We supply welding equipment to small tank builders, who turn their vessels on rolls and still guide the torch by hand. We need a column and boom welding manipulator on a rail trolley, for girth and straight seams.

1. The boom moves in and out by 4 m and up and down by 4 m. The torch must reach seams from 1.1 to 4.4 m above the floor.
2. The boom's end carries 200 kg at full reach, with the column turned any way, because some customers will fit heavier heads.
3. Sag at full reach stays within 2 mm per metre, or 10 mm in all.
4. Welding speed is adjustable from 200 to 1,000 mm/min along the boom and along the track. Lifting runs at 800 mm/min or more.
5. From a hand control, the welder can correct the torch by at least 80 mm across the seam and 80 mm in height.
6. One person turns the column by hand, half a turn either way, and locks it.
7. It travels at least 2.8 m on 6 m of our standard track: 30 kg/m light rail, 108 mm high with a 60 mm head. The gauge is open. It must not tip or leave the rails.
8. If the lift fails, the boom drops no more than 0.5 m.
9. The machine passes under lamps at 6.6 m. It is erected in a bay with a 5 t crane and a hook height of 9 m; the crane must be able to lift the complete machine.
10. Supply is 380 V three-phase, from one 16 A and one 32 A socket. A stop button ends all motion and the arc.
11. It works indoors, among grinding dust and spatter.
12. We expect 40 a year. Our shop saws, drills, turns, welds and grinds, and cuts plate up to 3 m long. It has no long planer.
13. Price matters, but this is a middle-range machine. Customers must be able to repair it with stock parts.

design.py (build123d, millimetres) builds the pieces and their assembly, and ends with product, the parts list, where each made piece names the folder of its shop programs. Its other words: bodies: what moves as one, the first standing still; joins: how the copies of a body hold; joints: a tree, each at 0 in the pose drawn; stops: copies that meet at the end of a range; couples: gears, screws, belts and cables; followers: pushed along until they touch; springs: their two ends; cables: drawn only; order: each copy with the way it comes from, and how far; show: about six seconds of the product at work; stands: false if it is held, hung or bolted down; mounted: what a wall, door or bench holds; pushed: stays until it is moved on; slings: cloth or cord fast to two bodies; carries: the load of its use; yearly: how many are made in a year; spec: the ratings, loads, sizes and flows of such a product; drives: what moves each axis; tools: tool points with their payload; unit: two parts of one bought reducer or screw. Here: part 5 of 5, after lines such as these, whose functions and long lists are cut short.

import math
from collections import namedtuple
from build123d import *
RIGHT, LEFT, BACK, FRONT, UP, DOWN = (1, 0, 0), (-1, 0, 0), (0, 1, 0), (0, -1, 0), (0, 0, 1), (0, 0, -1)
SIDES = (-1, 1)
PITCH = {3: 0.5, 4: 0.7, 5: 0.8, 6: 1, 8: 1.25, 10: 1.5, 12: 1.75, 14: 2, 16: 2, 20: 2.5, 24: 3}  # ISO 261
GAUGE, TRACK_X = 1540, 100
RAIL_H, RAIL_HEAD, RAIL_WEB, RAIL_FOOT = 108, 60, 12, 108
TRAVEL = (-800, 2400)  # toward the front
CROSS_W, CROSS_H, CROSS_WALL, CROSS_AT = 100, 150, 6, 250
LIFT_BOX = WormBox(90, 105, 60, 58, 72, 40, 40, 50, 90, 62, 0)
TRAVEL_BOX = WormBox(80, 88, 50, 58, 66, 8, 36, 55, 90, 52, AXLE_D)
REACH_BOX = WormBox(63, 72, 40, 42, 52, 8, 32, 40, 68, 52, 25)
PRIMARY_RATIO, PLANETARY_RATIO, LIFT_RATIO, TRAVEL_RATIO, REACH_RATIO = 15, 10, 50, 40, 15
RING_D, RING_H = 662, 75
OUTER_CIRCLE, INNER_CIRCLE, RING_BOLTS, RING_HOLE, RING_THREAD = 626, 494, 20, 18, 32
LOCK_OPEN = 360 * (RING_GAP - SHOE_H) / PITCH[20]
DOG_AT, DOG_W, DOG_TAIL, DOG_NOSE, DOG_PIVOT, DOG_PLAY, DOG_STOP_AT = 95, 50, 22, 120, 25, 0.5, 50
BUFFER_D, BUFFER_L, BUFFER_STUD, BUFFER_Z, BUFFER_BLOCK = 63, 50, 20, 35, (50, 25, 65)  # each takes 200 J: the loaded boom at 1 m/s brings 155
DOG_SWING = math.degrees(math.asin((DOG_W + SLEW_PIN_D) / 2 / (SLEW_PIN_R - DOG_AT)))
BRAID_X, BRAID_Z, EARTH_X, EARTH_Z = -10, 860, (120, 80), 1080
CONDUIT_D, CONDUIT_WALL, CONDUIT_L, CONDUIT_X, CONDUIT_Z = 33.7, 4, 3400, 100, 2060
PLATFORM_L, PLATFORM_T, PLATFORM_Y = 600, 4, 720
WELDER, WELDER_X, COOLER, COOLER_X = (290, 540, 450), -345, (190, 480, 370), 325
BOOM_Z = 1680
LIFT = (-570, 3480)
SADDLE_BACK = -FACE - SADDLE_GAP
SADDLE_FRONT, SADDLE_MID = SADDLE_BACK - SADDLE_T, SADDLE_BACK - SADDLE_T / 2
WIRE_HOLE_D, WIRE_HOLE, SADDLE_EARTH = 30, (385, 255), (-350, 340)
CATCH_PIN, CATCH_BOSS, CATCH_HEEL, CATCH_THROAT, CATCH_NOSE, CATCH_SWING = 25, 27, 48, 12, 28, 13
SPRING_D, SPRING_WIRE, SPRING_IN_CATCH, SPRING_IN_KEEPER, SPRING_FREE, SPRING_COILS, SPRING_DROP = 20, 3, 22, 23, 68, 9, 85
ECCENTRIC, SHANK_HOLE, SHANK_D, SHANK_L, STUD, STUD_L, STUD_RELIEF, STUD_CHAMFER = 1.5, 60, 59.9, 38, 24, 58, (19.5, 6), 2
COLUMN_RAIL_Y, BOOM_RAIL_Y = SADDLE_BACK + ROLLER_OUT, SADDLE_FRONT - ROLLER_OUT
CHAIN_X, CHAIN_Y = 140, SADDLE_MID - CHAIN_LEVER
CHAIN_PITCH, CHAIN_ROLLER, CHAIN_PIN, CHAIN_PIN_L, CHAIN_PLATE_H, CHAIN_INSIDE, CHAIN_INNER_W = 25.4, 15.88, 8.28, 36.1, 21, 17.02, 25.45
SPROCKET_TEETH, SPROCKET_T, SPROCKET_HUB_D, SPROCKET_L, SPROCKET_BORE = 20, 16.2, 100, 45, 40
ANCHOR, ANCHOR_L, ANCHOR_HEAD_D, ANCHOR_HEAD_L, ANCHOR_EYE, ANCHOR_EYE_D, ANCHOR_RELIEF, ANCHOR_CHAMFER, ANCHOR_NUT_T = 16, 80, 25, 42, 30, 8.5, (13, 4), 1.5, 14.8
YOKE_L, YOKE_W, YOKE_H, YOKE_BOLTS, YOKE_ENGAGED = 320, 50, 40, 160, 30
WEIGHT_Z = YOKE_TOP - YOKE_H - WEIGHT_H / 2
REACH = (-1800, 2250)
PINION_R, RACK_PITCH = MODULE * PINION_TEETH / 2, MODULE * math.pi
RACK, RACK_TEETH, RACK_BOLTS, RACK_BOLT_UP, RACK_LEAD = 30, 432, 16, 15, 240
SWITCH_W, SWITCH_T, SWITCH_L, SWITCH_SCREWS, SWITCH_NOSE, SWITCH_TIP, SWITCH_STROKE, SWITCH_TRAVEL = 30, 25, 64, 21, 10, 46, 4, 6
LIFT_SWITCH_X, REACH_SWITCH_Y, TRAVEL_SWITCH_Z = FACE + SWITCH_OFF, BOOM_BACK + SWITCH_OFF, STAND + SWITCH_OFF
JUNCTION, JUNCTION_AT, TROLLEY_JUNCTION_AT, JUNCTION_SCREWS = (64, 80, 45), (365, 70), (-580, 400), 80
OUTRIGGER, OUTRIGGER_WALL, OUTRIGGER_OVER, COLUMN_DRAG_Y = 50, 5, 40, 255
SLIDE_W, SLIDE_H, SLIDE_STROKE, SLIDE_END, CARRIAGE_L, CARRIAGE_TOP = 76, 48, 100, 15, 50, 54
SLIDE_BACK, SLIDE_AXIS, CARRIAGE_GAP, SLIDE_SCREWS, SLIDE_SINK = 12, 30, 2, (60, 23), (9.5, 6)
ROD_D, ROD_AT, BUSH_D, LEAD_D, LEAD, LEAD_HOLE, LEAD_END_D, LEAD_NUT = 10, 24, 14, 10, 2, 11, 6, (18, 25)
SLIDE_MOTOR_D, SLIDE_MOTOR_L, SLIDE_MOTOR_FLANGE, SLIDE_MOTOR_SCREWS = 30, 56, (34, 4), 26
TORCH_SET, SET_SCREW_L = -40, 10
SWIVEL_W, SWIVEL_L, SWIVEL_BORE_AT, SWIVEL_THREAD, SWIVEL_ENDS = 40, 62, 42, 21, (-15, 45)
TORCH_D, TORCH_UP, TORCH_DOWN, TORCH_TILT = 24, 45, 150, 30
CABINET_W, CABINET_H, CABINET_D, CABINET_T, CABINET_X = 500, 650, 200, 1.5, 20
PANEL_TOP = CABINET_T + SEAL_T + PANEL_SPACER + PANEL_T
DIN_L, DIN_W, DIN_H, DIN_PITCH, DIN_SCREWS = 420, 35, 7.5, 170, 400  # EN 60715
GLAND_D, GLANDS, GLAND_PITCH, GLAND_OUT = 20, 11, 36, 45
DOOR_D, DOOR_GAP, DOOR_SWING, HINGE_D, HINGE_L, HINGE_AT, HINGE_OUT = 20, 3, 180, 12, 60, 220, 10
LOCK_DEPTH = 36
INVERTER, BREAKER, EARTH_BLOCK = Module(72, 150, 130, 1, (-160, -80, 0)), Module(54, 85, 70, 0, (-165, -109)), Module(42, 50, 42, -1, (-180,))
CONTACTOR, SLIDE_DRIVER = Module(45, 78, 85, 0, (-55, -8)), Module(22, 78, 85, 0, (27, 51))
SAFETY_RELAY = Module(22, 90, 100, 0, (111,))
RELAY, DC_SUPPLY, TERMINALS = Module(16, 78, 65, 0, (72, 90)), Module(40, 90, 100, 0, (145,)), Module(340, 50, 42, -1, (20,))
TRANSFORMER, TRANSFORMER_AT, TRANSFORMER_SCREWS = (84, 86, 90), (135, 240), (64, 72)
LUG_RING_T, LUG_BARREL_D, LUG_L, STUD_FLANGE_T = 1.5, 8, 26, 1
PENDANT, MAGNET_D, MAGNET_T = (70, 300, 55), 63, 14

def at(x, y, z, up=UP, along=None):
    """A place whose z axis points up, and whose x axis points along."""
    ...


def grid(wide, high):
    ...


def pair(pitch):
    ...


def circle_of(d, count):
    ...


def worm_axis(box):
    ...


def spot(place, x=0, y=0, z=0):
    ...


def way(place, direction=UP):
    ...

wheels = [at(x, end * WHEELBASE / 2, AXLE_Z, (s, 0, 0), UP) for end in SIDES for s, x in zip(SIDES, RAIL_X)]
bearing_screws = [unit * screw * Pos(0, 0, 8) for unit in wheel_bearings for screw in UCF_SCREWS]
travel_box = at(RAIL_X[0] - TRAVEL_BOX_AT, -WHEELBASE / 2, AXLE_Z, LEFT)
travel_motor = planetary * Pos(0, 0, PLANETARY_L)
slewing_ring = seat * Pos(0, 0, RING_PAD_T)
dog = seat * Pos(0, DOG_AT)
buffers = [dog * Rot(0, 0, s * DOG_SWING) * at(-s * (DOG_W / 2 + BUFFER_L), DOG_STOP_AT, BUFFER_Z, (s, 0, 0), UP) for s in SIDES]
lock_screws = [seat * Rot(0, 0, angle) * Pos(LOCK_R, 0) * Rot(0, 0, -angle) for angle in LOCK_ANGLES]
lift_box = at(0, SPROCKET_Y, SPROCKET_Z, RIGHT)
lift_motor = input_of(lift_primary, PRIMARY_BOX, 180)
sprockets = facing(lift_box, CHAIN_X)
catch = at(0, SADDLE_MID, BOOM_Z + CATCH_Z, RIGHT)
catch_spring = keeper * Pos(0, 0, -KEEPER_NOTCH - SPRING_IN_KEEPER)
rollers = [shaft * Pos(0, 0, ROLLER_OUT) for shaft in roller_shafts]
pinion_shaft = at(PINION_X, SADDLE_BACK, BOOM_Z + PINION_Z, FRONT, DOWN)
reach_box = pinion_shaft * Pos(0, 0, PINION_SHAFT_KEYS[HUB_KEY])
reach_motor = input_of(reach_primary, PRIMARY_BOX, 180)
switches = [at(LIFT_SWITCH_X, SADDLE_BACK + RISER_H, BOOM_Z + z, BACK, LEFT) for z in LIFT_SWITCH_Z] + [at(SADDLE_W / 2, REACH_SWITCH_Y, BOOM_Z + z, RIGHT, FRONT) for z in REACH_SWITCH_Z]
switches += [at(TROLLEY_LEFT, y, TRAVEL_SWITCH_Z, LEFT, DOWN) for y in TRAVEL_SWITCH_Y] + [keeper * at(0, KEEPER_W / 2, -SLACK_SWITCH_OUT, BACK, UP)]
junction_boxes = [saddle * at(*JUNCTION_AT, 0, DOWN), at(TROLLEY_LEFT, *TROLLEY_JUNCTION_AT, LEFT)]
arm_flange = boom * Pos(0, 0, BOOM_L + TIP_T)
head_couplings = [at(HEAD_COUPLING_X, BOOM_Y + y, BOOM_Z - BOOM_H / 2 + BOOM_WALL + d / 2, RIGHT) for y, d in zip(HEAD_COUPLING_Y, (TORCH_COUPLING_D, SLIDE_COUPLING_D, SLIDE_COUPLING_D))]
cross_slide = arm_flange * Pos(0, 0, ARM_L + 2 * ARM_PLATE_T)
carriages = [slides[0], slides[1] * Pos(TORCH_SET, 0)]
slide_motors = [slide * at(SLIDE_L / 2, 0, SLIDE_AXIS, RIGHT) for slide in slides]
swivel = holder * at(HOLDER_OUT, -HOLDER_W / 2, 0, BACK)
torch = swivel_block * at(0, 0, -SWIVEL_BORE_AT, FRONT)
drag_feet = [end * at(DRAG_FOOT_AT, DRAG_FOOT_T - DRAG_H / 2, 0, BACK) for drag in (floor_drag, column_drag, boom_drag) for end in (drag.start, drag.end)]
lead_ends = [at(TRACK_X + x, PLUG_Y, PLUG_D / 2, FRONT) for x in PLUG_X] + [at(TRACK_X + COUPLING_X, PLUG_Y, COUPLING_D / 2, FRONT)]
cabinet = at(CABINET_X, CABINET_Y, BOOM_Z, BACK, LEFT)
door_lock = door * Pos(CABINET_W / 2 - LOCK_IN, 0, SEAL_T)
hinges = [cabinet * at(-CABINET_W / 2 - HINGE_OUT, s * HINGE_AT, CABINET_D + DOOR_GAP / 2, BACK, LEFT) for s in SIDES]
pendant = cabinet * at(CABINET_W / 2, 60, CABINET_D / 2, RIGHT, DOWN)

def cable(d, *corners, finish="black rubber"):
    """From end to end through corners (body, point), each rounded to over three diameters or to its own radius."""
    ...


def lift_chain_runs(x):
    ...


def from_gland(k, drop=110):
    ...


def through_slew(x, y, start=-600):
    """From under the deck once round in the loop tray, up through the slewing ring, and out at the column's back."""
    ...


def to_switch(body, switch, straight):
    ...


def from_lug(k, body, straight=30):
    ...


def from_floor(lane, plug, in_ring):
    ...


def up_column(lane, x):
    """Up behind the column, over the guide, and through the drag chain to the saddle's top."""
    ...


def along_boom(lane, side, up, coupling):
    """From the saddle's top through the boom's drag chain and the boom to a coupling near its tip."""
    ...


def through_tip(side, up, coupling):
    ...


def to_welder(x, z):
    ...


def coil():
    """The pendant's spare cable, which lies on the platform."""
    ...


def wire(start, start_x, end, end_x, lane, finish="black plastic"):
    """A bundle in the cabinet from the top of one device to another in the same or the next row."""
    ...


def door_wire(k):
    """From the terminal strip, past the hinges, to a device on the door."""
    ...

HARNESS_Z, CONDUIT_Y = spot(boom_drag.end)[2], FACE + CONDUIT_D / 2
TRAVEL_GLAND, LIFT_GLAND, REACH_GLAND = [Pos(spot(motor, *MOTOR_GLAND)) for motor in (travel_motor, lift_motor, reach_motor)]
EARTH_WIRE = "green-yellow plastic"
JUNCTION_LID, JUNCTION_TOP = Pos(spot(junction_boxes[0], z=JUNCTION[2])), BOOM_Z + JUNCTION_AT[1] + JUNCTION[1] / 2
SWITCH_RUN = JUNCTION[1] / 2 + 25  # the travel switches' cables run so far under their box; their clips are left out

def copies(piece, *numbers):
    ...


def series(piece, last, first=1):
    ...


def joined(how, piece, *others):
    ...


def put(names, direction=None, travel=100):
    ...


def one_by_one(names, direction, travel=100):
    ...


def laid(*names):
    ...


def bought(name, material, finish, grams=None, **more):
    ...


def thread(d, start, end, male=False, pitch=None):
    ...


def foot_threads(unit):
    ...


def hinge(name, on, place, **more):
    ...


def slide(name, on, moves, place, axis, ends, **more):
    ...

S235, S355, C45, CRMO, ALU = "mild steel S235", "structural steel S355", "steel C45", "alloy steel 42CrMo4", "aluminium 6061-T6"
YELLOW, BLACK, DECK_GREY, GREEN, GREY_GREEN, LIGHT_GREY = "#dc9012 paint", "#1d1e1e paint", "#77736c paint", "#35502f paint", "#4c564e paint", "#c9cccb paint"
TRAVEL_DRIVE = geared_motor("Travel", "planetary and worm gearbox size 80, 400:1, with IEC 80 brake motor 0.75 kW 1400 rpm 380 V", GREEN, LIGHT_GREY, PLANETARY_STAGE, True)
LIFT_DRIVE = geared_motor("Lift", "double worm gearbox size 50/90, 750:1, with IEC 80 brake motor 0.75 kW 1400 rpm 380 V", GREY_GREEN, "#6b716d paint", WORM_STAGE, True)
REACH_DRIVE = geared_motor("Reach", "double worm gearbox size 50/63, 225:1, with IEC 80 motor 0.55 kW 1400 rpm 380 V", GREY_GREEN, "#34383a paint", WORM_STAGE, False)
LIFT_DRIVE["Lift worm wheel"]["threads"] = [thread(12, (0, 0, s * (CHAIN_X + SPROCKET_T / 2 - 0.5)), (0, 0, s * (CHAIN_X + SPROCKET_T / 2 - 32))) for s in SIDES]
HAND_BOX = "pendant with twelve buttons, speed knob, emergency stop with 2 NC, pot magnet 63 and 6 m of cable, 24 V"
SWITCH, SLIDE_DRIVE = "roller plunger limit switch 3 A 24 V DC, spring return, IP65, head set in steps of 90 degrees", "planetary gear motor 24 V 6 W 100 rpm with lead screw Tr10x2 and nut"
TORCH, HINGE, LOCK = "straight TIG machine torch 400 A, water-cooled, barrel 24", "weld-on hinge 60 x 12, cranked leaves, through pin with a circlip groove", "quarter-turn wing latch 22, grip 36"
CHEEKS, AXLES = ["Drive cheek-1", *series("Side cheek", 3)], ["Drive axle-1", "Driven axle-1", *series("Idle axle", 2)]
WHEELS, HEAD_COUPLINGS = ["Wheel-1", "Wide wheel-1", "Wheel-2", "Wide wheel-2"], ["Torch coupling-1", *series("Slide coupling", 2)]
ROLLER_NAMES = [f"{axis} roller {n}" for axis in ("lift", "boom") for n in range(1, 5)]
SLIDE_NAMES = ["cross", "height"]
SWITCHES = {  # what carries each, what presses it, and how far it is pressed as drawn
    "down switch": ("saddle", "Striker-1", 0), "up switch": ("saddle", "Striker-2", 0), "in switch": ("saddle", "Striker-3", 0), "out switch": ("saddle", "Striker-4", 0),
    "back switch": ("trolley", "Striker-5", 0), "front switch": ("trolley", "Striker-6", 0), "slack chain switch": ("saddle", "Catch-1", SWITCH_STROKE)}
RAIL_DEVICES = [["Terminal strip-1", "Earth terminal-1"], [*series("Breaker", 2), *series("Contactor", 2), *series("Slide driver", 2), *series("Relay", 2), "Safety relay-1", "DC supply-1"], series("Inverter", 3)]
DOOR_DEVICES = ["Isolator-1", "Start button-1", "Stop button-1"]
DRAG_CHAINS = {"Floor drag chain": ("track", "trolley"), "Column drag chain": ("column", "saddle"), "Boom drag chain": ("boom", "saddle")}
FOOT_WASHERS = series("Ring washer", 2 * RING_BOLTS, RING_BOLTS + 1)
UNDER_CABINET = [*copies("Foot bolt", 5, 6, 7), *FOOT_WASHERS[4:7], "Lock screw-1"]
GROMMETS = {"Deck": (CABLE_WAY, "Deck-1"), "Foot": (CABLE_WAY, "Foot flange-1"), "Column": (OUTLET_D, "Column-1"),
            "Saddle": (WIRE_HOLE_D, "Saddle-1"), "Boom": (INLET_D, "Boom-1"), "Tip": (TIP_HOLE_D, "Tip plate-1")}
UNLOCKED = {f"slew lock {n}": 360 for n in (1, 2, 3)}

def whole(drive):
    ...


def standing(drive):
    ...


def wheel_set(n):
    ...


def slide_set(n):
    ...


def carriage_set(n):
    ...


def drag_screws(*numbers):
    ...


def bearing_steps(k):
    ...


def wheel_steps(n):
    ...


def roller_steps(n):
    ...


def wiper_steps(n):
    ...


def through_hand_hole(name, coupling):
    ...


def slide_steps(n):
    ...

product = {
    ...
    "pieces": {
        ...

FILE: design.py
        "Torch coupling": bought("insulated central plug and socket for a water-cooled torch lead, 400 A, keyed", "brass", "black plastic", 250),
        "Slide coupling": bought("plug and socket M12, A-coded, 4 poles, 4 A, IEC 61076-2-101", "PA6", "black plastic", 30),
        "Guide rod": bought("hardened and ground shaft 10 h6 x 180", "hardened shaft steel", "chrome"),
        "Rod bush": bought("sintered bush 10 x 14 x 20", "sintered bronze", "bronze"),
        "End bush": bought("sintered bush 6 x 10 x 10", "sintered bronze", "bronze"),
        "Slide motor": bought(SLIDE_DRIVE, "steel", "zinc steel", 190),
        "Lead screw": bought(SLIDE_DRIVE, C45, "steel"),
        "Lead nut": bought(SLIDE_DRIVE, "phosphor bronze", "bronze"),
        "Torch": bought(TORCH, "bakelite", "black plastic", 350),
        "Torch neck": bought(TORCH, "copper", "chrome", 300),
        "Power source": bought("TIG inverter welding power source 400 A, 380 V, with gas valve and remote input", "steel", BLACK, 45000, threads=foot_threads(WELDER)),
        "Torch cooler": bought("torch water cooler 9 l, 380 V 260 W", "steel", "#8c1f1a paint", 20000, threads=foot_threads(COOLER)),
        "DIN rail": bought("top hat rail EN 60715 35 x 7.5 x 420", "steel", "zinc steel"),
        "Inverter": bought("frequency inverter motor driver 0.75 kW 380 V 2.5 A, vector control with torque limit, 24 V DC inputs, brake relay", "PC-ABS V0", "dark grey plastic", 1100),
        "Breaker": bought("circuit breaker, 3 poles, C10, 400 V", "PA6 V0", "white plastic", 330),
        "Transformer": bought("control transformer 380 V to 24 V, 100 VA, fused", "steel", "black plastic", 2000),
        "Contactor": bought("contactor 9 A 400 V with mirror contact, coil 24 V AC", "PA6 V0", "white plastic", 320),
        "Slide driver": bought("reversing DC motor driver 24 V 2 A with current cut-off", "PA6 V0", "grey plastic", 110),
        "Relay": bought("relay 6 A with guided contacts, 1 NO and 1 NC, coil 24 V DC, on a socket", "PA6 V0", "blue plastic", 60),
        "Safety relay": bought("emergency stop safety relay 24 V AC, two channels, 2 NO, monitored start with feedback loop", "PA6 V0", "yellow plastic", 200),
        "DC supply": bought("rail power supply 380 V to 24 V DC, 60 W", "aluminium", "aluminium", 400),
        "Terminal strip": bought("row of rail terminal blocks 4 mm2, 32 A 400 V", "PA6 V0", "grey plastic", 450),
        "Earth terminal": bought("earth terminal blocks 16 mm2, bonded to their rail", "PA6 V0", "green plastic", 150),
        "Cable gland": bought("cable gland M20 x 1.5 for 7 to 13", "PA6", "black plastic", threads=[thread(GLAND_D, (0, 0, 0), (0, 0, -9), True, 1.5)]),
        "Gland nut": bought("gland lock nut M20 x 1.5", "PA6", "black plastic", threads=[thread(GLAND_D, (0, 0, 0), (0, 0, 5), pitch=1.5)]),
        **{name: bought(HINGE, S235, LIGHT_GREY) for name in ("Hinge pin half", "Hinge socket half")},
        "Lock cam": bought(LOCK, "zinc", "black paint", threads=[thread(6, (0, 0, -LOCK_DEPTH - 2.5), (0, 0, 11.5 - LOCK_DEPTH))]),
        "Lock tongue": bought("latch tongue 43 x 20 x 3, square 8", "steel", "zinc steel"),
        **{name: bought(*data, threads=[thread(22, (0, 0, 0), (0, 0, -14), True, 1)]) for name, data in {
            "Lock body": (LOCK, "zinc", "chrome"),
            "Isolator": ("main switch 3 poles 25 A 400 V, 22 mm mounting", "PA6 V0", "red plastic", 110),
            "Start button": ("lit push button 22 mm, 24 V, 1 NO", "PA6 V0", "green plastic", 50),
            "Stop button": ("emergency stop 22 mm, 40 mm head, 2 NC", "PA6 V0", "red plastic", 70)}.items()},
        "Door nut": bought("panel nut M22 x 1", "PA6", "black plastic", threads=[thread(22, (0, 0, 0), (0, 0, 6), pitch=1)]),
        "Pendant": bought(HAND_BOX, "PP", "yellow plastic", 600),
        "Pendant magnet": bought(HAND_BOX, "ferrite magnet", "zinc steel", 100),
    },
    "bodies": {
        "track": series("Floor rail", 2),
        "trolley": [*CHEEKS, *series("Beam end plate", 4), *series("End beam", 2), *series("Cross beam", 2), *series("Tie beam", 2), "Deck-1", "Seat plate-1", *series("Lifting lug", 4),
                    *series("Rail hook", 4), *series("Hook bolt", 16), *series("Wheel bearing housing", 8), *series("Bearing bolt", 32), *series("Drive spacer", 4),
                    *series("Travel drive bolt", 4), *standing(TRAVEL_DRIVE), "Slewing inner ring-1", "Slewing rollers-1", *series("Ring screw", RING_BOLTS), *series("Ring washer", RING_BOLTS),
                    "Seat ring-1", *series("Ring dowel", 3), "Dog post-1", "Pin circlip-1", *series("Buffer block", 2), *series("Slew buffer", 2), "Cable sleeve-1", "Loop tray-1",
                    *series("Beam cap", 2), "Wheel cover-1", *series("Cover bolt", 4), *copies("Limit switch", 5, 6), *series("Switch screw", 12, 9), "Junction box-2", *copies("Junction screw", 3, 4),
                    *drag_screws(3, 4), "Deck grommet-1", "Earth lug-1", "Earth screw-1", "Bundle clamp-1"],
        "front axle": [*wheel_set(1), *wheel_set(2), "Axle key-5", "Cross shaft-1", *series("Spring pin", 2), "Travel worm wheel-1"],
        "left rear wheel": wheel_set(3),
        "right rear wheel": wheel_set(4),
        "travel worm": ["Travel worm-1", "Travel planet carrier-1"],
        "travel rotor": ["Travel motor rotor-1", "Travel sun pinion-1"],
        "slew dog": ["Slew dog-1"],
        "column": ["Column-1", "Slewing outer ring-1", "Foot flange-1", *series("Foot bolt", RING_BOLTS), "Slew pin-1", *series("Column rail", 2), *series("Gusset", 6), *series("Stop post", 2),
                   *series("Cap bar", 2), *series("Striker", 2), *series("Striker screw", 4), "Conduit-1", "Drag guide-1", *series("Bearer pad", 2), *series("Platform bearer", 2),
                   "Platform-1", "Power source-1", "Torch cooler-1", "Column grommet-1", "Cap plate-1", *series("Cap bolt", 10), *standing(LIFT_DRIVE), *series("Lift chain wrap", 2),
                   *drag_screws(5, 6), "Column drag chain-1", *series("Cabinet carrier", 2), "Cabinet-1", *series("Panel spacer", 4), "Mounting panel-1",
                   *series("Cabinet bolt", 4), *series("DIN rail", 3), *series("Panel screw", 10), "Transformer-1", *sum(RAIL_DEVICES, []), *series("Cable gland", GLANDS), *series("Gland nut", GLANDS),
                   *series("Hinge pin half", 2), "Lock tab-1", "Cable clamp-1", "Door gasket-1", *series("Conduit cap", 2), "Pendant-1", "Pendant magnet-1", "Foot grommet-1", "Blind grommet-1",
                   *series("Gland seal", GLANDS), *series("Bonded seal", 4), *copies("Earth lug", 2, 3, 4, 6), *series("Earth screw", 4, 2), "Earth stud-1", "Earth nut-1", "Bundle clamp-2",
                   "Foot ring-1", *series("Ring dowel", 6, 4), *FOOT_WASHERS, *series("Weight stop", 2), *series("Unit bolt", 8), *series("Hinge circlip", 2)],
        **{name: [f"Lock screw-{n}", f"Lock shoe-{n}"] for n, name in enumerate(UNLOCKED, 1)},
        "door": ["Cabinet door-1", *series("Hinge socket half", 2), "Lock body-1", *DOOR_DEVICES, *series("Bezel seal", 4), *series("Door nut", 4), "Earth stud-2", "Earth lug-7", "Earth nut-2"],
        "door latch": ["Lock cam-1", "Lock tongue-1", "Tongue lock washer-1", "Tongue screw-1"],
        "sprocket shaft": ["Lift worm wheel-1", *series("Sprocket", 2), *series("End washer", 2), *series("Sprocket lock washer", 2), *series("Sprocket bolt", 2)],
        "lift worm": ["Lift worm-1", "Lift primary wheel-1"],
        "lift rotor": ["Lift motor rotor-1", "Lift primary worm-1"],
        "counterweight": ["Counterweight-1", "Weight yoke-1", *series("Yoke bolt", 2), *series("Guide pad", 8), *series("Pad washer", 16), *series("Pad bolt", 16), *copies("Chain anchor", 3, 4),
                          *copies("Anchor nut", 5, 6), *copies("Lift chain end", 3, 4)],
        "saddle": ["Saddle-1", "Switch riser-1", "Outrigger-1", "Catch pin-1", "Catch spring-1", "Catch keeper-1", *series("Keeper bolt", 2), *series("Roller shaft", 8),
                   *series("Roller bearing inner ring", 16), *series("Stud washer", 8), *series("Stud nut", 8), *series("Jam nut", 8), *series("Reach drive bolt", 4),
                   *standing(REACH_DRIVE), *series("Limit switch", 4), *series("Switch screw", 8), "Junction box-1", *series("Junction screw", 2), *drag_screws(7, 8, 11, 12),
                   *series("Saddle grommet", 2), "Pinion guard-1", *copies("Pin circlip", 2, 3), "Earth lug-5", "Earth screw-5", "Limit switch-7", *copies("Switch screw", 13, 14),
                   *[copy for piece in ("Cone spacer", "Roller cap", "Roller bolt", "Wiper bracket", "Wiper felt", "Wiper cover") for copy in series(piece, 8)], *series("Wiper screw", 16)],
        "catch": ["Catch-1", "Chain bar-1", *series("Chain anchor", 2), *series("Anchor nut", 4), *series("Lift chain end", 2)],
        **{name: [f"Vee roller-{n}", *series("Roller bearing outer ring", 2 * n, 2 * n - 1)] for n, name in enumerate(ROLLER_NAMES, 1)},
        **{name: [f"Switch plunger-{n}"] for n, name in enumerate(SWITCHES, 1)},
        "pinion": ["Pinion shaft-1", "Pinion-1", "Pinion key-1", "Hub key-1", *series("Pinion circlip", 2), "Reach worm wheel-1"],
        "reach worm": ["Reach worm-1", "Reach primary wheel-1"],
        "reach rotor": ["Reach motor rotor-1", "Reach primary worm-1"],
        "boom": ["Boom-1", *series("Boom rail", 2), "Tail plate-1", "Tip plate-1", "Chain tray-1", "Rack-1", *series("Rack washer", RACK_BOLTS), *series("Rack bolt", RACK_BOLTS), *copies("Striker", 3, 4), *series("Striker screw", 8, 5),
                 *copies("Stop block", 5, 6), *series("Stop bolt", 24, 17), "Name plate-1", *series("Name plate screw", 4), "Boom grommet-1", "Tip grommet-1", "Arm flange-1", "Torch arm-1",
                 "Arm pad-1", *series("Arm bolt", 4), *slide_set(1), *drag_screws(9, 10), "Boom drag chain-1", *HEAD_COUPLINGS, *series("Hand hole cover", 2)],
        "cross carriage": [*carriage_set(1), "Nut set screw-1", *slide_set(2)],
        "height carriage": [*carriage_set(2), "Nut set screw-2", "Torch holder-1", *series("Holder screw", 4), "Swivel pin-1"],
        "torch swivel": ["Swivel block-1", "Swivel washer-1", "Swivel bolt-1", "Torch-1", "Torch neck-1", "Torch screw-1"],
        **{f"{name} screw": [f"Lead screw-{n}"] for n, name in enumerate(SLIDE_NAMES, 1)},
    },
    "joins": [  # welds are MAG fillets; the earth studs are shot on with a stud gun
        *[join for cheek in CHEEKS[1:3] for join in joined("weld", cheek, *series("End beam", 2), *series("Cross beam", 2))],
        *[join for k, cheek in enumerate(CHEEKS) for join in joined("weld", cheek, *copies("Beam end plate", k // 2 + 1, k // 2 + 3))],
        *[join for beam in series("Cross beam", 2) for join in joined("weld", beam, *series("Tie beam", 2))],
        *[[f"Lifting lug-{n}", plate, "weld"] for n, plate in enumerate((CHEEKS[0], CHEEKS[3], *copies("Beam end plate", 3, 4)), 1)],
        *joined("weld", "Deck-1", *CHEEKS, *series("End beam", 2), *series("Cross beam", 2), *series("Tie beam", 2), "Seat plate-1"),
        *joined("weld", "Seat plate-1", "Seat ring-1", "Cable sleeve-1", *series("Buffer block", 2)),
        *joined("weld", "Loop tray-1", *series("Tie beam", 2)),
        *[[f"Beam cap-{n}", f"Beam end plate-{n}", "weld"] for n in (1, 2)],
        *joined("weld", "Foot flange-1", "Column-1", *series("Gusset", 6), *series("Stop post", 2), "Slew pin-1", "Foot ring-1", *series("Weight stop", 2)),
        *joined("weld", "Column-1", *series("Column rail", 2), *series("Gusset", 6), *series("Cap bar", 2), "Conduit-1", "Drag guide-1", *series("Bearer pad", 2), *series("Cabinet carrier", 2)),
        *[join for n in (1, 2) for join in joined("weld", f"Platform bearer-{n}", f"Bearer pad-{n}", "Platform-1")],
        *joined("weld", "Saddle-1", "Switch riser-1", "Outrigger-1", "Pinion guard-1", *series("Wiper bracket", 8)),
        *joined("weld", "Catch-1", "Chain bar-1"),
        *joined("weld", "Boom-1", *series("Boom rail", 2), "Tail plate-1", "Tip plate-1", "Chain tray-1"),
        *joined("weld", "Torch arm-1", "Arm flange-1", "Arm pad-1"),
        *joined("weld", "Cabinet-1", *series("Hinge pin half", 2), "Lock tab-1", "Earth stud-1"),
        *joined("weld", "Cabinet door-1", *series("Hinge socket half", 2), "Earth stud-2"),
        *joined("press", "Cross shaft-1", *series("Spring pin", 2)),
        *[[f"Spring pin-{n}", AXLES[n - 1], "press"] for n in (1, 2)],
        *[[wheel, axle, "press"] for wheel, axle in zip(WHEELS, AXLES)],
        *joined("press", "Seat plate-1", "Dog post-1", *series("Ring dowel", 3)),
        *joined("press", "Foot flange-1", "Blind grommet-1", *series("Ring dowel", 6, 4)),
        ["Swivel pin-1", "Torch holder-1", "press"],
        *[[f"Roller bearing outer ring-{k + 1}", f"Vee roller-{k // 2 + 1}", "press"] for k in range(16)],
        *[join for n in (1, 2) for join in joined("press", *carriage_set(n)) + joined("press", f"Slide frame-{n}", f"End bush-{n}")],
        *[[f"Chain anchor-{n}", f"Lift chain end-{n}", "linked"] for n in range(1, 5)],
        *[join for n, devices in enumerate(RAIL_DEVICES, 1) for join in joined("snap", f"DIN rail-{n}", *devices)],
        *[[f"{name} grommet-1", wall, "snap"] for name, (_, wall) in GROMMETS.items()], ["Saddle grommet-2", "Saddle-1", "snap"],
        *joined("snap", "Boom-1", *series("Hand hole cover", 2)),
        *joined("snap", "Catch pin-1", *copies("Pin circlip", 2, 3)),
        *joined("rests", "Boom-1", *HEAD_COUPLINGS),
        *joined("press", "Conduit-1", *series("Conduit cap", 2)),
        ["Cable clamp-1", "Cabinet-1", "glue"], ["Door gasket-1", "Cabinet-1", "press"], ["Pendant-1", "Cabinet-1", "magnet"],
    ],
    "joints": [
        slide("travel", "track", "trolley", at(TRACK_X, 0, RAIL_H), FRONT, TRAVEL, lifts_off=True),  # it rests on its rails, but the hooks let it lift only 5
        hinge("slew", "trolley", slewing_ring * Pos(0, 0, RING_H / 2), moves="column", range=(-180, 180), after=UNLOCKED, holds_by=["Lock shoe-1", "Seat plate-1"]),
        slide("lift", "column", "saddle", at(0, COLUMN_RAIL_Y, BOOM_Z), UP, LIFT, holds_by=["Lift motor brake-1", "Lift motor rotor-1"]),
        slide("reach", "saddle", "boom", at(0, BOOM_RAIL_Y, BOOM_Z), RIGHT, REACH),
        slide("cross slide", "boom", "cross carriage", carriages[0] * Pos(0, 0, SLIDE_AXIS), BACK, [s * SLIDE_STROKE / 2 for s in SIDES]),
        slide("height slide", "cross carriage", "height carriage", carriages[1] * Pos(0, 0, SLIDE_AXIS), UP, [s * SLIDE_STROKE / 2 - TORCH_SET for s in SIDES]),
        *[hinge(name, "trolley", wheel) for name, wheel in zip(("front axle", "left rear wheel", "right rear wheel"), wheels[1:])],
        hinge("travel worm", "trolley", travel_box * worm_axis(TRAVEL_BOX)),
        hinge("travel rotor", "trolley", travel_motor),
        hinge("slew dog", "trolley", dog * Pos(0, 0, DOG_W / 2), range=(-DOG_SWING, DOG_SWING)),
        *[hinge(name, "column", screw, type="screw", pitch=PITCH[20], range=(0, LOCK_OPEN)) for name, screw in zip(UNLOCKED, lock_screws)],
        hinge("sprocket shaft", "column", lift_box),
        hinge("lift worm", "column", lift_box * worm_axis(LIFT_BOX)),
        hinge("lift rotor", "column", lift_motor),
        slide("counterweight", "column", "counterweight", at(0, 0, WEIGHT_Z), DOWN, LIFT),
        hinge("catch", "saddle", catch, range=(0, CATCH_SWING), holds_by="load"),
        *[hinge(name, "saddle", roller) for name, roller in zip(ROLLER_NAMES, rollers)],
        *[slide(name, on, name, switch * Pos(SWITCH_NOSE, 0, SWITCH_T / 2), way(switch, LEFT), (-pressed, SWITCH_TRAVEL - pressed))
          for (name, (on, _, pressed)), switch in zip(SWITCHES.items(), switches)],
        hinge("pinion", "saddle", pinion_shaft),
        hinge("reach worm", "saddle", reach_box * worm_axis(REACH_BOX)),
        hinge("reach rotor", "saddle", reach_motor),
        hinge("cross screw", "boom", slide_motors[0]),
        hinge("height screw", "cross carriage", slide_motors[1]),
        hinge("torch swivel", "height carriage", swivel, axis=FRONT, range=[end - TORCH_TILT for end in SWIVEL_ENDS], holds_by=["Swivel block-1", "Torch holder-1"]),
        hinge("door", "column", hinges[0], axis=DOWN, range=(0, DOOR_SWING), after={"door latch": 90}),
        hinge("door latch", "door", door_lock, range=(0, 90), holds_by=["Lock cam-1", "Lock body-1"]),
    ],
    "stops": [
        {"joint": "travel", "at": TRAVEL[0], "between": ["Rail hook-3", "Stop block-3"]},
        {"joint": "travel", "at": TRAVEL[1], "between": ["Rail hook-1", "Stop block-1"]},
        *[{"joint": "slew", "at": s * 180, "between": ["Slew dog-1", f"Slew buffer-{n}"]} for n, s in enumerate(SIDES, 1)],
        *[{"joint": "slew dog", "at": s * DOG_SWING, "between": ["Slew dog-1", f"Slew buffer-{n}"]} for n, s in enumerate(SIDES, 1)],
        *[{"joint": name, "at": end, "between": [f"Lock shoe-{n}", plate]} for n, name in enumerate(UNLOCKED, 1) for end, plate in ((0, "Seat plate-1"), (LOCK_OPEN, "Foot flange-1"))],
        {"joint": "lift", "at": LIFT[0], "between": ["Saddle-1", "Stop post-1"]},
        {"joint": "lift", "at": LIFT[1], "between": ["Saddle-1", "Cap plate-1"]},
        {"joint": "reach", "at": REACH[0], "between": ["Stop block-6", "Saddle-1"]},
        {"joint": "reach", "at": REACH[1], "between": ["Stop block-5", "Saddle-1"]},
        {"joint": "catch", "at": 0, "between": ["Catch-1", "Catch keeper-1"]},
        {"joint": "catch", "at": CATCH_SWING, "between": ["Catch-1", "Column-1"]},
        *[{"joint": "torch swivel", "at": end - TORCH_TILT, "between": ["Swivel block-1", "Swivel pin-1"]} for end in SWIVEL_ENDS],
        *[{"joint": f"{name} slide", "at": s * SLIDE_STROKE / 2 - set_at, "between": [f"Slide carriage-{n}", f"Slide frame-{n}"]}
          for n, (name, set_at) in enumerate(zip(SLIDE_NAMES, (0, TORCH_SET)), 1) for s in SIDES],
    ],
    "couples": [
        *[{"follows": name, "drive": "travel", "between": [WHEELS[n - 1], f"Floor rail-{rail}"], "friction": True} for name, n, rail in (("front axle", 2, 2), ("left rear wheel", 3, 1), ("right rear wheel", 4, 2))],
        {"follows": "travel worm", "drive": "front axle", "ratio": TRAVEL_RATIO, "between": ["Travel worm-1", "Travel worm wheel-1"], "unit": True},
        {"follows": "travel rotor", "drive": "travel worm", "ratio": PLANETARY_RATIO, "between": ["Travel sun pinion-1", "Travel planet carrier-1"], "unit": True},
        *[{"follows": "sprocket shaft", "drive": "lift", "ratio": -360 / (SPROCKET_TEETH * CHAIN_PITCH), "between": [f"Sprocket-{n}", "Saddle-1"], "belt": f"Lift chain wrap-{n}"} for n in (1, 2)],
        {"follows": "counterweight", "drive": "lift", "ratio": 1, "cable": True},
        {"follows": "lift worm", "drive": "sprocket shaft", "ratio": LIFT_RATIO, "between": ["Lift worm-1", "Lift worm wheel-1"], "unit": True},
        {"follows": "lift rotor", "drive": "lift worm", "ratio": PRIMARY_RATIO, "between": ["Lift primary worm-1", "Lift primary wheel-1"], "unit": True},
        {"follows": "pinion", "drive": "reach", "ratio": -math.degrees(1 / PINION_R), "between": ["Pinion-1", "Rack-1"]},
        {"follows": "reach worm", "drive": "pinion", "ratio": REACH_RATIO, "between": ["Reach worm-1", "Reach worm wheel-1"], "unit": True},
        {"follows": "reach rotor", "drive": "reach worm", "ratio": PRIMARY_RATIO, "between": ["Reach primary worm-1", "Reach primary wheel-1"], "unit": True},
        *[{"follows": name, "drive": "lift", "between": [f"Vee roller-{k + 1}", f"Column rail-{k // 2 + 1}"], "friction": True} for k, name in enumerate(ROLLER_NAMES[:4])],
        *[{"follows": name, "drive": "reach", "between": [f"Vee roller-{k + 5}", f"Boom rail-{k % 2 + 1}"], "friction": True} for k, name in enumerate(ROLLER_NAMES[4:])],
        *[{"follows": f"{name} screw", "drive": f"{name} slide", "ratio": -360 / LEAD, "between": [f"Lead screw-{n}", f"Lead nut-{n}"], "unit": True} for n, name in enumerate(SLIDE_NAMES, 1)],
    ],

    "followers": [
        {"joint": "slew dog", "between": ["Slew dog-1", "Slew pin-1"], "pushed": True},
        *[{"joint": name, "between": [f"Switch plunger-{n}", SWITCHES[name][1]], "toward": -1} for n, name in enumerate(SWITCHES, 1)],
    ],
    "slings": [[f"{name}-1", *ends] for name, ends in DRAG_CHAINS.items()],
    "springs": [{"copy": "Catch spring-1", "from": ["saddle", spot(catch_spring)], "to": ["catch", spot(catch_spring, z=SPRING_IN_CATCH + SPRING_IN_KEEPER)]}],
    "drives": [  # the gearboxes set the ratings: 300, 600 and 120 N m at wheel, sprocket and pinion; the inverters limit all three to their peaks
        {"joint": "travel", "by": ["Travel motor stator-1", "Travel motor rotor-1"], "rated": 3000, "peak": 4500, "speed": 36, "brake": True},
        {"joint": "lift", "by": ["Lift motor stator-1", "Lift motor rotor-1"], "rated": 7400, "peak": 11000, "speed": 16, "brake": True},
        {"joint": "reach", "by": ["Reach motor stator-1", "Reach motor rotor-1"], "rated": 4000, "peak": 6000, "speed": 20},
        *[{"joint": f"{name} slide", "by": [f"Slide motor-{n}", f"Lead screw-{n}"], "rated": 300, "peak": 600, "speed": 3.3} for n, name in enumerate(SLIDE_NAMES, 1)],
    ],
    "tools": [{"on": "Tip plate-1", "at": spot(arm_flange), "payload_kg": 200}, {"on": "Torch neck-1", "at": spot(torch, z=-TORCH_DOWN), "payload_kg": 10}],
    # Supply rails
    #   380 V three-phase, 10 A: the hall's 16 A socket, 5 x 2.5 mm2 in the floor chain, terminal strip, isolator, breaker 1, two main contactors in series. The slew has no motor.
    #     travel motor (2.0 A) and its brake: inverter 1 and its brake relay, 7 x 1.5 mm2; torque limit 1.7 N m
    #     reach motor (1.6 A): inverter 2, 4 x 1.5 mm2 through the column chain; torque limit 1.4 N m
    #     lift motor (2.0 A) and its brake: inverter 3 and its brake relay, 7 x 1.5 mm2 up the conduit; at 2.6 N m it trips and the brake closes
    #   24 V AC, 4 A: breaker 2 and the transformer feed the safety relay and, through one of its contacts each, the coils of the two main contactors.
    #     The stop buttons on door and pendant open both channels of the safety relay: all drives lose power and the brakes close.
    #     The start button lies in series with a closed contact of each contactor and arc relay, so that all four must have dropped before a start.
    #   24 V DC, 2.5 A: the DC supply behind the main contactors feeds the pendant's buttons, which go to the inputs of inverters and slide drivers.
    #     Each of the six end switches, closed at rest, lies in series with the inverter's input for its direction, through a junction box.
    #     The slack chain switch lies in series with the down switch: when the boom lands or the catch drops, the lift can only rise.
    #     The speed knob goes to the inverters' 0 to 10 V inputs.
    #     slide motors (0.4 A): a slide driver each, which cuts off at 0.8 A when the carriage meets its frame
    #   380 V three-phase, 32 A, on the hall's own breaker: power source and cooler. Its work lead returns through the floor chain.
    #     Two relays with their contacts in series start the arc; their coils lie on 24 V DC, so that the stop buttons put the arc out too.
    #   Earth: from the earth terminal to cabinet, door and column, on to the saddle and by the braid to the trolley, and in each motor's cable.
    #   Argon comes from the hall through the floor chain to the power source's valve; it goes on with the cooling water in the torch lead.
    "cables": [
        *[lift_chain_runs(s * CHAIN_X) for s in SIDES],
        cable(13, *from_floor(-20, lead_ends[0], (20, -8)), ("column", (20, COLUMN_DRAG_Y - 8, 1080)), *from_gland(2, 160)[::-1]),  # mains
        cable(16, *from_floor(0, lead_ends[1], (0, -8)), ("column", (0, COLUMN_DRAG_Y - 8, 1030)), *to_welder(-80, 1030)),  # power source's mains
        cable(16, *from_floor(20, lead_ends[2], (-20, -8)), ("column", (-20, COLUMN_DRAG_Y - 8, 990)), *to_welder(80, 990)),  # work lead
        cable(8, *from_floor(-32, lead_ends[3], (18, 12)), ("column", (18, COLUMN_DRAG_Y + 12, 970)), *to_welder(-110, 970), finish="grey plastic"),  # argon
        cable(11, ("trolley", spot(TRAVEL_GLAND)), ("trolley", spot(TRAVEL_GLAND, 0, 154)), ("trolley", spot(TRAVEL_GLAND, 0, 154, -105)), *through_slew(0, 16),
              ("column", (0, COLUMN_DRAG_Y + 16, 1080)), *from_gland(3, 160)[::-1]),  # travel motor
        cable(7, ("trolley", spot(junction_boxes[1], 0, JUNCTION[1] / 2, 30)), ("trolley", spot(junction_boxes[1], 0, 150, 30)), *through_slew(-16, 12, TROLLEY_JUNCTION_AT[0]),
              ("column", (-16, COLUMN_DRAG_Y + 12, 1080)), *from_gland(4, 160)[::-1]),  # trolley's junction box
        *[cable(6, *[("trolley", spot(junction_boxes[1], x, y, SWITCH_T / 2)) for y in (JUNCTION[1] / 2, SWITCH_RUN)],
                *to_switch("trolley", switch, TROLLEY_JUNCTION_AT[1] - SWITCH_RUN - TRAVEL_SWITCH_Z - SWITCH_L)) for switch, x in zip(switches[4:], (20, -20))],  # travel switches
        cable(11, *from_gland(1), ("column", (CONDUIT_X, CONDUIT_Y, BOOM_Z - CABINET_H / 2 - 110)), ("column", (CONDUIT_X, CONDUIT_Y, spot(LIFT_GLAND)[2])),
              ("column", spot(LIFT_GLAND, -50, 85)), ("column", spot(LIFT_GLAND, -50)), ("column", spot(LIFT_GLAND))),  # lift motor
        cable(11, *from_gland(6), *up_column(-6, 0), ("saddle", (-320, COLUMN_DRAG_Y - 6, HARNESS_Z)), ("saddle", spot(REACH_GLAND, 100, 80)),
              ("saddle", spot(REACH_GLAND, 0, 80)), ("saddle", spot(REACH_GLAND))),  # reach motor
        cable(8, *from_gland(5), *up_column(5, 40), ("saddle", (-335, COLUMN_DRAG_Y + 5, HARNESS_Z)),
              *[("saddle", (s * WIRE_HOLE[0], y, BOOM_Z + WIRE_HOLE[1])) for s, y in ((-1, -100), (-1, SADDLE_FRONT - 30), (1, SADDLE_FRONT - 30), (1, SADDLE_BACK + 30))],
              ("saddle", (WIRE_HOLE[0], SADDLE_BACK + 30, JUNCTION_TOP))),  # saddle's junction box
        *[cable(6, ("saddle", spot(JUNCTION_LID, x, 0, z)), ("saddle", spot(JUNCTION_LID, x, 60, z)), *to_switch("saddle", switch, 55))
          for switch, (x, z) in zip(switches, grid(30, 40))],  # lift and reach switches
        cable(6, *[("saddle", (WIRE_HOLE[0] + 8, y, z)) for y, z in ((SADDLE_BACK + 30, JUNCTION_TOP), (SADDLE_BACK + 30, BOOM_Z + WIRE_HOLE[1]), (SADDLE_FRONT - 25, BOOM_Z + WIRE_HOLE[1]))],
              ("saddle", spot(switches[-1], -SWITCH_L - 25, -WIRE_HOLE[0], SWITCH_T / 2)), *to_switch("saddle", switches[-1], 25)),  # slack chain switch
        cable(16, *to_welder(0, 1090)[::-1], ("column", (-10, 350, 1090)), *up_column(-21, -10), *along_boom(-21, 7, 0, head_couplings[0])),  # torch lead with its hoses
        cable(16, *through_tip(7, 0, head_couplings[0]), ("boom", spot(cross_slide, 170, -110, 20)),
              *[("height carriage", spot(torch, 0, y, z)) for y, z in ((150, -60), (150, TORCH_UP + 70), (0, TORCH_UP + 70), (0, TORCH_UP))]),  # the torch's own lead
        cable(7, *from_gland(7), *up_column(14, -40), *along_boom(14, -7, -5, head_couplings[1])),
        cable(7, *through_tip(-7, -5, head_couplings[1]), ("boom", spot(slide_motors[0], 0, -115, SLIDE_MOTOR_L + 30)),
              ("boom", spot(slide_motors[0], z=SLIDE_MOTOR_L + 30)), ("boom", spot(slide_motors[0], z=SLIDE_MOTOR_L))),  # cross slide
        cable(7, *from_gland(8), *up_column(22, -60), *along_boom(22, -7, 5, head_couplings[2])),
        cable(7, *through_tip(-7, 5, head_couplings[2]), ("boom", spot(arm_flange, -60, -20, 55)), ("boom", spot(arm_flange, -60, 90, 55)),
              ("cross carriage", spot(slide_motors[1], 0, -50, SLIDE_MOTOR_L + 25)), ("cross carriage", spot(slide_motors[1], z=SLIDE_MOTOR_L + 25)),
              ("cross carriage", spot(slide_motors[1], z=SLIDE_MOTOR_L))),  # height slide
        cable(10, *from_gland(9), *coil(), *[("column", spot(pendant, 0, -PENDANT[1] / 2 - drop, PENDANT[2] / 2)) for drop in (290, 0)]),  # pendant
        cable(8, *from_gland(10), ("column", (WELDER_X + 100, 350, 1200)), *to_welder(100, 1125)),  # arc on and off
        *[cable(d, ("column", (COOLER_X - x, PLATFORM_Y - COOLER[1] / 2, z)), ("column", (COOLER_X - x, 350, z)), *to_welder(x, z), finish=finish)
          for d, x, z, finish in ((12, 0, 950, "black rubber"), (10, 30, 935, "blue plastic"), (10, 60, 920, "red plastic"))],  # cooler's supply, water out and back
        cable(7, *from_lug(0, "trolley", CROSS_AT - LUG_L - 24), *through_slew(BRAID_X, -24)[-2:], ("column", (BRAID_X, COLUMN_DRAG_Y - 24, BRAID_Z - 110)),
              *from_lug(1, "column")[::-1], finish="copper"),  # braid past the slewing ring
        cable(7, *from_gland(0), *from_lug(2, "column", 60)[::-1], finish=EARTH_WIRE),  # column's earth
        cable(7, *from_lug(3, "column", 60), *up_column(31, 20), ("saddle", (SADDLE_EARTH[0], COLUMN_DRAG_Y + 31, HARNESS_Z)),
              *from_lug(4, "saddle", 40)[::-1], finish=EARTH_WIRE),  # saddle's earth
        cable(4, *[("column", spot(cabinet, x, y, 40)) for x, y in ((-194, -DIN_PITCH - TERMINALS.high / 2), (-194, -230))], *from_lug(5, "column", 44)[::-1], finish=EARTH_WIRE),  # cabinet's earth
        cable(4, *[("column", spot(cabinet, *p)) for p in ((-194, -152, PANEL_TOP + DIN_H + 24), (-194, -152, 144), (-215, -125, 144), (-215, -40, 144))],
              *from_lug(6, "door", 20)[::-1], finish=EARTH_WIRE),  # door's earth
        *[door_wire(k) for k in range(3)],  # isolator, start button, stop button
        wire(TERMINALS, BREAKER.places[0] + 40, BREAKER, BREAKER.places[0], 0),  # from the isolator
        *[wire(TERMINALS, x + 40, CONTACTOR, x, 0) for x in CONTACTOR.places],  # coils and mirror contacts
        wire(TERMINALS, SAFETY_RELAY.places[0] - 40, SAFETY_RELAY, SAFETY_RELAY.places[0], 0),  # stop and start buttons, feedback, contactor coils
        *[wire(TERMINALS, x - 40, module, x, 1 + k, "blue plastic") for module in (SLIDE_DRIVER, RELAY, DC_SUPPLY) for k, x in enumerate(module.places)],  # slide motors, arc, 24 V DC
        wire(BREAKER, BREAKER.places[0] + 14, BREAKER, BREAKER.places[1], 1),
        wire(BREAKER, BREAKER.places[0], CONTACTOR, CONTACTOR.places[1] - 14, 2),
        wire(CONTACTOR, CONTACTOR.places[1], CONTACTOR, CONTACTOR.places[0], 1),
        *[wire(CONTACTOR, CONTACTOR.places[0] + 14, INVERTER, x, 3 + k) for k, x in enumerate(INVERTER.places)],
        wire(CONTACTOR, CONTACTOR.places[0] + 14, DC_SUPPLY, DC_SUPPLY.places[0], 6),
        *[wire(SLIDE_DRIVER, x, DC_SUPPLY, DC_SUPPLY.places[0], 1 + k, "blue plastic") for k, x in enumerate(SLIDE_DRIVER.places)],
        cable(5, *[("column", spot(cabinet, x, y, PANEL_TOP + 12)) for x, y in (
            (BREAKER.places[1], BREAKER.high / 2), (BREAKER.places[1], 66), (60, 66), (60, TRANSFORMER_AT[1]), (TRANSFORMER_AT[0] - TRANSFORMER[0] / 2, TRANSFORMER_AT[1]))], finish="black plastic"),
        *[cable(5, *[("column", spot(cabinet, x, y, PANEL_TOP + 12 + 6 * k)) for x, y in (
            (150, TERMINALS.high / 2 - DIN_PITCH), (150, -90), (190, -90), (190, DIN_PITCH + 135), (end[0], DIN_PITCH + 135), end)], finish="red plastic")
          for k, end in enumerate(((TRANSFORMER_AT[0], TRANSFORMER_AT[1] + TRANSFORMER[1] / 2), *[(x, DIN_PITCH + INVERTER.high / 2) for x in INVERTER.places]))],  # top row to the terminal strip
    ],
    "order": [
        {"group": "trolley frame", "steps": [
            put("Cross beam-1"), put(series("Tie beam", 2), BACK), put("Cross beam-2", BACK), put(CHEEKS[1], LEFT), put(series("End beam", 2), RIGHT), put(CHEEKS[2], RIGHT),
            put(copies("Beam end plate", 1, 3), LEFT), put(copies("Beam end plate", 2, 4), RIGHT), put(CHEEKS[0], LEFT), put(CHEEKS[3], RIGHT),
            put("Lifting lug-1", LEFT), put("Lifting lug-2", RIGHT), put(copies("Lifting lug", 3, 4), BACK), put("Deck-1", UP), put("Seat plate-1", UP),
            put(["Seat ring-1", "Cable sleeve-1", *series("Buffer block", 2)], UP), put("Loop tray-1", DOWN), put(series("Beam cap", 2), FRONT)]},
        {"group": "foot", "steps": [put("Foot flange-1"), put(series("Weight stop", 2), UP), put(["Foot ring-1", "Slew pin-1"], DOWN)]},
        {"group": "column", "steps": [
            put("Column-1"), put("@foot", DOWN, 200), put("Column rail-1", LEFT), put("Column rail-2", RIGHT),
            put([*copies("Gusset", 1, 2), "Cap bar-2"], RIGHT, 220), put([*copies("Gusset", 5, 6), "Cap bar-1"], LEFT, 220),
            put([*copies("Gusset", 3, 4), *series("Cabinet carrier", 2), "Conduit-1"], BACK, 220), put(["Drag guide-1", *series("Bearer pad", 2)], BACK, 220),
            put(series("Platform bearer", 2), BACK, 220), put(["Platform-1", *series("Stop post", 2)], UP), put(["Foot grommet-1", *series("Ring dowel", 6, 4)], DOWN, 50)]},
        {"group": "boom", "steps": [
            put("Boom-1"), put("Boom rail-1", DOWN), put("Boom rail-2", UP), put("Tail plate-1", LEFT), put("Tip plate-1", RIGHT), put("Chain tray-1", UP),
            put("Rack-1", BACK), put(series("Rack washer", RACK_BOLTS), BACK), put(series("Rack bolt", RACK_BOLTS), BACK), put("Name plate-1", FRONT), put(series("Name plate screw", 4), FRONT),
            put("Boom grommet-1", UP, 40), put("Tip grommet-1", RIGHT, 40),
            *[through_hand_hole(*coupling) for coupling in zip(HEAD_COUPLINGS, head_couplings)], put(series("Hand hole cover", 2), BACK, 40)]},
        {"group": "catch", "steps": [put("Catch-1"), put("Chain bar-1", FRONT)]},
        {"group": "torch arm", "steps": [put("Arm flange-1"), put("Torch arm-1", RIGHT), put("Arm pad-1", RIGHT)]},
        {"group": "cabinet", "steps": [put("Cabinet-1"), put(series("Hinge pin half", 2), RIGHT), put("Lock tab-1", BACK), *one_by_one(["Earth stud-1", "Earth lug-6", "Earth nut-1"], LEFT, 30),
                                       put(series("Gland seal", GLANDS), DOWN), put(series("Cable gland", GLANDS), DOWN), put(series("Gland nut", GLANDS), UP, 20)]},
        {"group": "door", "steps": [
            put("Cabinet door-1"), put(series("Hinge socket half", 2), RIGHT), *one_by_one(["Earth stud-2", "Earth lug-7", "Earth nut-2"], FRONT), put(series("Bezel seal", 4), BACK),
            put(["Lock body-1", "Lock cam-1"], BACK), put(DOOR_DEVICES, BACK), put(series("Door nut", 4), FRONT), *one_by_one(["Lock tongue-1", "Tongue lock washer-1", "Tongue screw-1"], FRONT)]},
        {"group": "trolley", "steps": [
            put("@trolley frame"), *[step for k in (1, 3, 5, 7) for step in bearing_steps(k)], put("Cross shaft-1", DOWN, 150), *[step for n in (1, 2, 3, 4) for step in wheel_steps(n)],
            *[put(f"Bearing set screw-{n}", way(screw), 40) for n, screw in enumerate(bearing_screws, 1)],
            put(series("Spring pin", 2), DOWN), put("Axle key-5", UP, 30), put(series("Drive spacer", 4), LEFT), put(whole(TRAVEL_DRIVE), LEFT, 200), put(series("Travel drive bolt", 4), LEFT, 220),
            *[{"put": [f"Slew buffer-{n}"], "path": [[(BUFFER_STUD + 2) * v for v in way(buffer)], [0, 0, 100]]} for n, buffer in enumerate(buffers, 1)],
            put(["Dog post-1", *series("Ring dowel", 3), "Deck grommet-1", "Wheel cover-1"], UP, 120), *one_by_one(["Slew dog-1", "Pin circlip-1"], UP), put(series("Cover bolt", 4), UP),
            put("Junction box-2", LEFT), put(copies("Junction screw", 3, 4), LEFT), *one_by_one(["Earth lug-1", "Earth screw-1", "Bundle clamp-1"], DOWN, 40),
            put(["Slewing inner ring-1", "Slewing rollers-1", "Slewing outer ring-1"], UP), put(series("Ring washer", RING_BOLTS), UP), put(series("Ring screw", RING_BOLTS), UP)]},
        {"group": "counterweight", "steps": [
            put("Counterweight-1"), *[put(series(piece, n * count, (n - 1) * count + 1), side) for n, side in ((1, DOWN), (2, UP)) for piece, count in (("Guide pad", 4), ("Pad washer", 8), ("Pad bolt", 8))],
            put("Weight yoke-1", UP), put(series("Yoke bolt", 2), UP), put(copies("Anchor nut", 5, 6), UP), put(copies("Chain anchor", 3, 4), UP)]},
        {"group": "saddle", "steps": [
            put("Saddle-1"), put("Switch riser-1", BACK), put("Outrigger-1", LEFT), put("Pinion guard-1", FRONT), put(series("Wiper bracket", 4), BACK), put(series("Wiper bracket", 8, 5), FRONT),
            put(series("Saddle grommet", 2), FRONT), *[step for n in range(1, 9) for step in roller_steps(n)],
            put("@catch", FRONT), put("Catch pin-1", RIGHT, 220), put("Pin circlip-2", LEFT, 20), put("Pin circlip-3", RIGHT, 20),
            put("Catch spring-1", FRONT), put("Catch keeper-1", FRONT), put(series("Keeper bolt", 2), FRONT), put(["Limit switch-7", "Switch plunger-7"], FRONT), put(copies("Switch screw", 13, 14), DOWN, 50),
            put(copies("Anchor nut", 3, 4), UP), put(series("Chain anchor", 2), UP), put(series("Anchor nut", 2), DOWN, 40),
            put(["Junction box-1", "Earth lug-5"], BACK), put([*series("Junction screw", 2), "Earth screw-5"], BACK)]},
        {"group": "reach drive", "steps": [
            put("Pinion shaft-1"), put(["Pinion key-1", "Hub key-1"], DOWN, 30), put("Pinion-1", FRONT), put("Pinion circlip-1", FRONT, 30), put(whole(REACH_DRIVE), BACK, 200), put("Pinion circlip-2", BACK, 30)]},
        put(series("Floor rail", 2)), put("@trolley", UP, 200), put(copies("Rail hook", 1, 2), FRONT, 2700), put(copies("Rail hook", 3, 4), BACK, 1100),
        put(series("Hook bolt", 8), FRONT), put(series("Hook bolt", 16, 9), BACK), put(series("Stop block", 4), UP), put(series("Stop bolt", 16), UP),
        put("@column", UP, 200), put("Blind grommet-1", UP, 50), put("Column grommet-1", BACK, 40), put("Conduit cap-1", DOWN, 30), put("Conduit cap-2", UP, 30),
        put(series("Earth lug", 4, 2), BACK, 40), put([*series("Earth screw", 4, 2), "Bundle clamp-2"], BACK, 40), put("Lock shoe-1", BACK), put("Lock shoe-2", LEFT), put("Lock shoe-3", RIGHT),
        *[{"put": [name], "path": [[0, 0, 200], [500, 0, 0]]} if name in UNDER_CABINET else put(name, UP, 150) for name in (*FOOT_WASHERS, *series("Foot bolt", RING_BOLTS), *series("Lock screw", 3))],
        # Until the chains are on, the counterweight stands on a bar through the column, and the saddle on props
        put("@counterweight", UP, 1600), put("@saddle", UP, 4450), put("Cap plate-1", UP), put(series("Cap bolt", 6), UP),
        put(whole(LIFT_DRIVE), UP), put(series("Cap bolt", 10, 7), UP),
        *[step for n, sprocket in enumerate(sprockets, 1) for step in one_by_one([f"Sprocket-{n}", f"End washer-{n}", f"Sprocket lock washer-{n}", f"Sprocket bolt-{n}"], way(sprocket))],
        *laid(*series("Lift chain wrap", 2), *series("Lift chain end", 4)),
        put("@boom", RIGHT, 3250), put(copies("Stop block", 5, 6), BACK), put(series("Stop bolt", 24, 17), BACK), put("@reach drive", BACK), put(series("Reach drive bolt", 4), BACK),
        put(series("Striker", 2), RIGHT), put(series("Striker screw", 4), RIGHT), put(copies("Striker", 3, 4), BACK), put(series("Striker screw", 8, 5), BACK),
        *[put([f"Limit switch-{n}", f"Switch plunger-{n}"], way(switch)) for n, switch in enumerate(switches[:-1], 1)], put(series("Switch screw", 4), BACK), put(series("Switch screw", 8, 5), RIGHT),
        put(series("Switch screw", 12, 9), LEFT), put(series("Striker stand", 2), UP), put(copies("Striker", 5, 6), UP), put(series("Striker screw", 12, 9), UP),
        *[step for n in range(1, 9) for step in wiper_steps(n)],
        put("@torch arm", RIGHT), put(series("Arm bolt", 4), RIGHT, 50), *slide_steps(1), *slide_steps(2),
        put("Torch holder-1", RIGHT), put(series("Holder screw", 4), RIGHT), put("Swivel pin-1", FRONT),
        {"group": "torch", "steps": [put("Swivel block-1"), put(["Torch-1", "Torch neck-1"], way(torch), 200), put("Torch screw-1", FRONT)]},
        put("@torch", FRONT), *one_by_one(["Swivel washer-1", "Swivel bolt-1"], BACK),
        put(["Floor plate-1", "Mains plug-1", "Welder plug-1", "Work clamp-1", "Gas coupling-1"], UP), *laid(*whole(DRAG_CHAINS)),
        *[put(series(f"Drag chain {part}", 2 * n, 2 * n - 1), way(foot), 60) for n, foot in enumerate(drag_feet, 1) for part in ("washer", "screw")],
        put("@cabinet", BACK), put(series("Bonded seal", 4), BACK, 220), put(series("Panel spacer", 4), BACK, 220), put("Mounting panel-1", BACK, 220), put(series("Cabinet bolt", 4), BACK, 220),
        put([*series("DIN rail", 3), "Transformer-1"], BACK, 220), put(series("Panel screw", 10), BACK, 220), put(sum(RAIL_DEVICES, []), BACK, 220),
        put(["Cable clamp-1", "Door gasket-1"], BACK), {"put": ["@door"], "path": [[0, 0, 35], [0, 100, 0]]}, put(series("Hinge circlip", 2), UP, 20), put(["Pendant-1", "Pendant magnet-1"], LEFT),
        put(["Power source-1", "Torch cooler-1"], UP), put(series("Unit bolt", 8), DOWN, 30),
    ],
    "show": [
        {"move": {"lift": 2300, "travel": 900}, "seconds": 1.8},
        {"move": UNLOCKED, "seconds": 0.3},
        {"move": {"slew": 30, "reach": -1300}, "seconds": 1.2},
        {"move": {name: 0 for name in UNLOCKED}, "seconds": 0.3},
        {"move": {"cross slide": 45, "height slide": 80}, "seconds": 0.5},
        {"move": {"lift": 1900, "cross slide": -10, "height slide": 0}, "seconds": 0.7},
        {"move": {"reach": 900}, "seconds": 2, "steady": True},
    ],
    "carries": [{"on": ["Tip plate-1"], "newtons": 1960}],
    "stands": False,
    "mounted": [*series("Floor rail", 2), "Floor plate-1", *series("Striker stand", 2)],
    "spec": {"grams": 3685000, "volts": 380},  # an estimate: 3250 kg, two rails, power source and cooler
}
product["pieces"]["Column"]["inside"] = "blackened steel"
product["pieces"]["Slewing outer ring"]["threads"] = [thread(16, (x, y, RING_H), (x, y, RING_H - RING_THREAD)) for x, y in circle_of(OUTER_CIRCLE, RING_BOLTS)]
product["pieces"]["Chain anchor"]["threads"] = [thread(ANCHOR, (0, 0, -ANCHOR_RELIEF[1]), (0, 0, -ANCHOR_L), True)]
product["pieces"]["Roller shaft"]["threads"] = [thread(STUD, (ECCENTRIC, 0, -SHANK_L - STUD_RELIEF[1]), (ECCENTRIC, 0, -SHANK_L - STUD_L), True)]
product["pieces"]["Weight yoke"]["threads"] = [thread(ANCHOR, (x, y, 0), (x, y, -YOKE_H)) for x, y in pair(2 * CHAIN_X)]
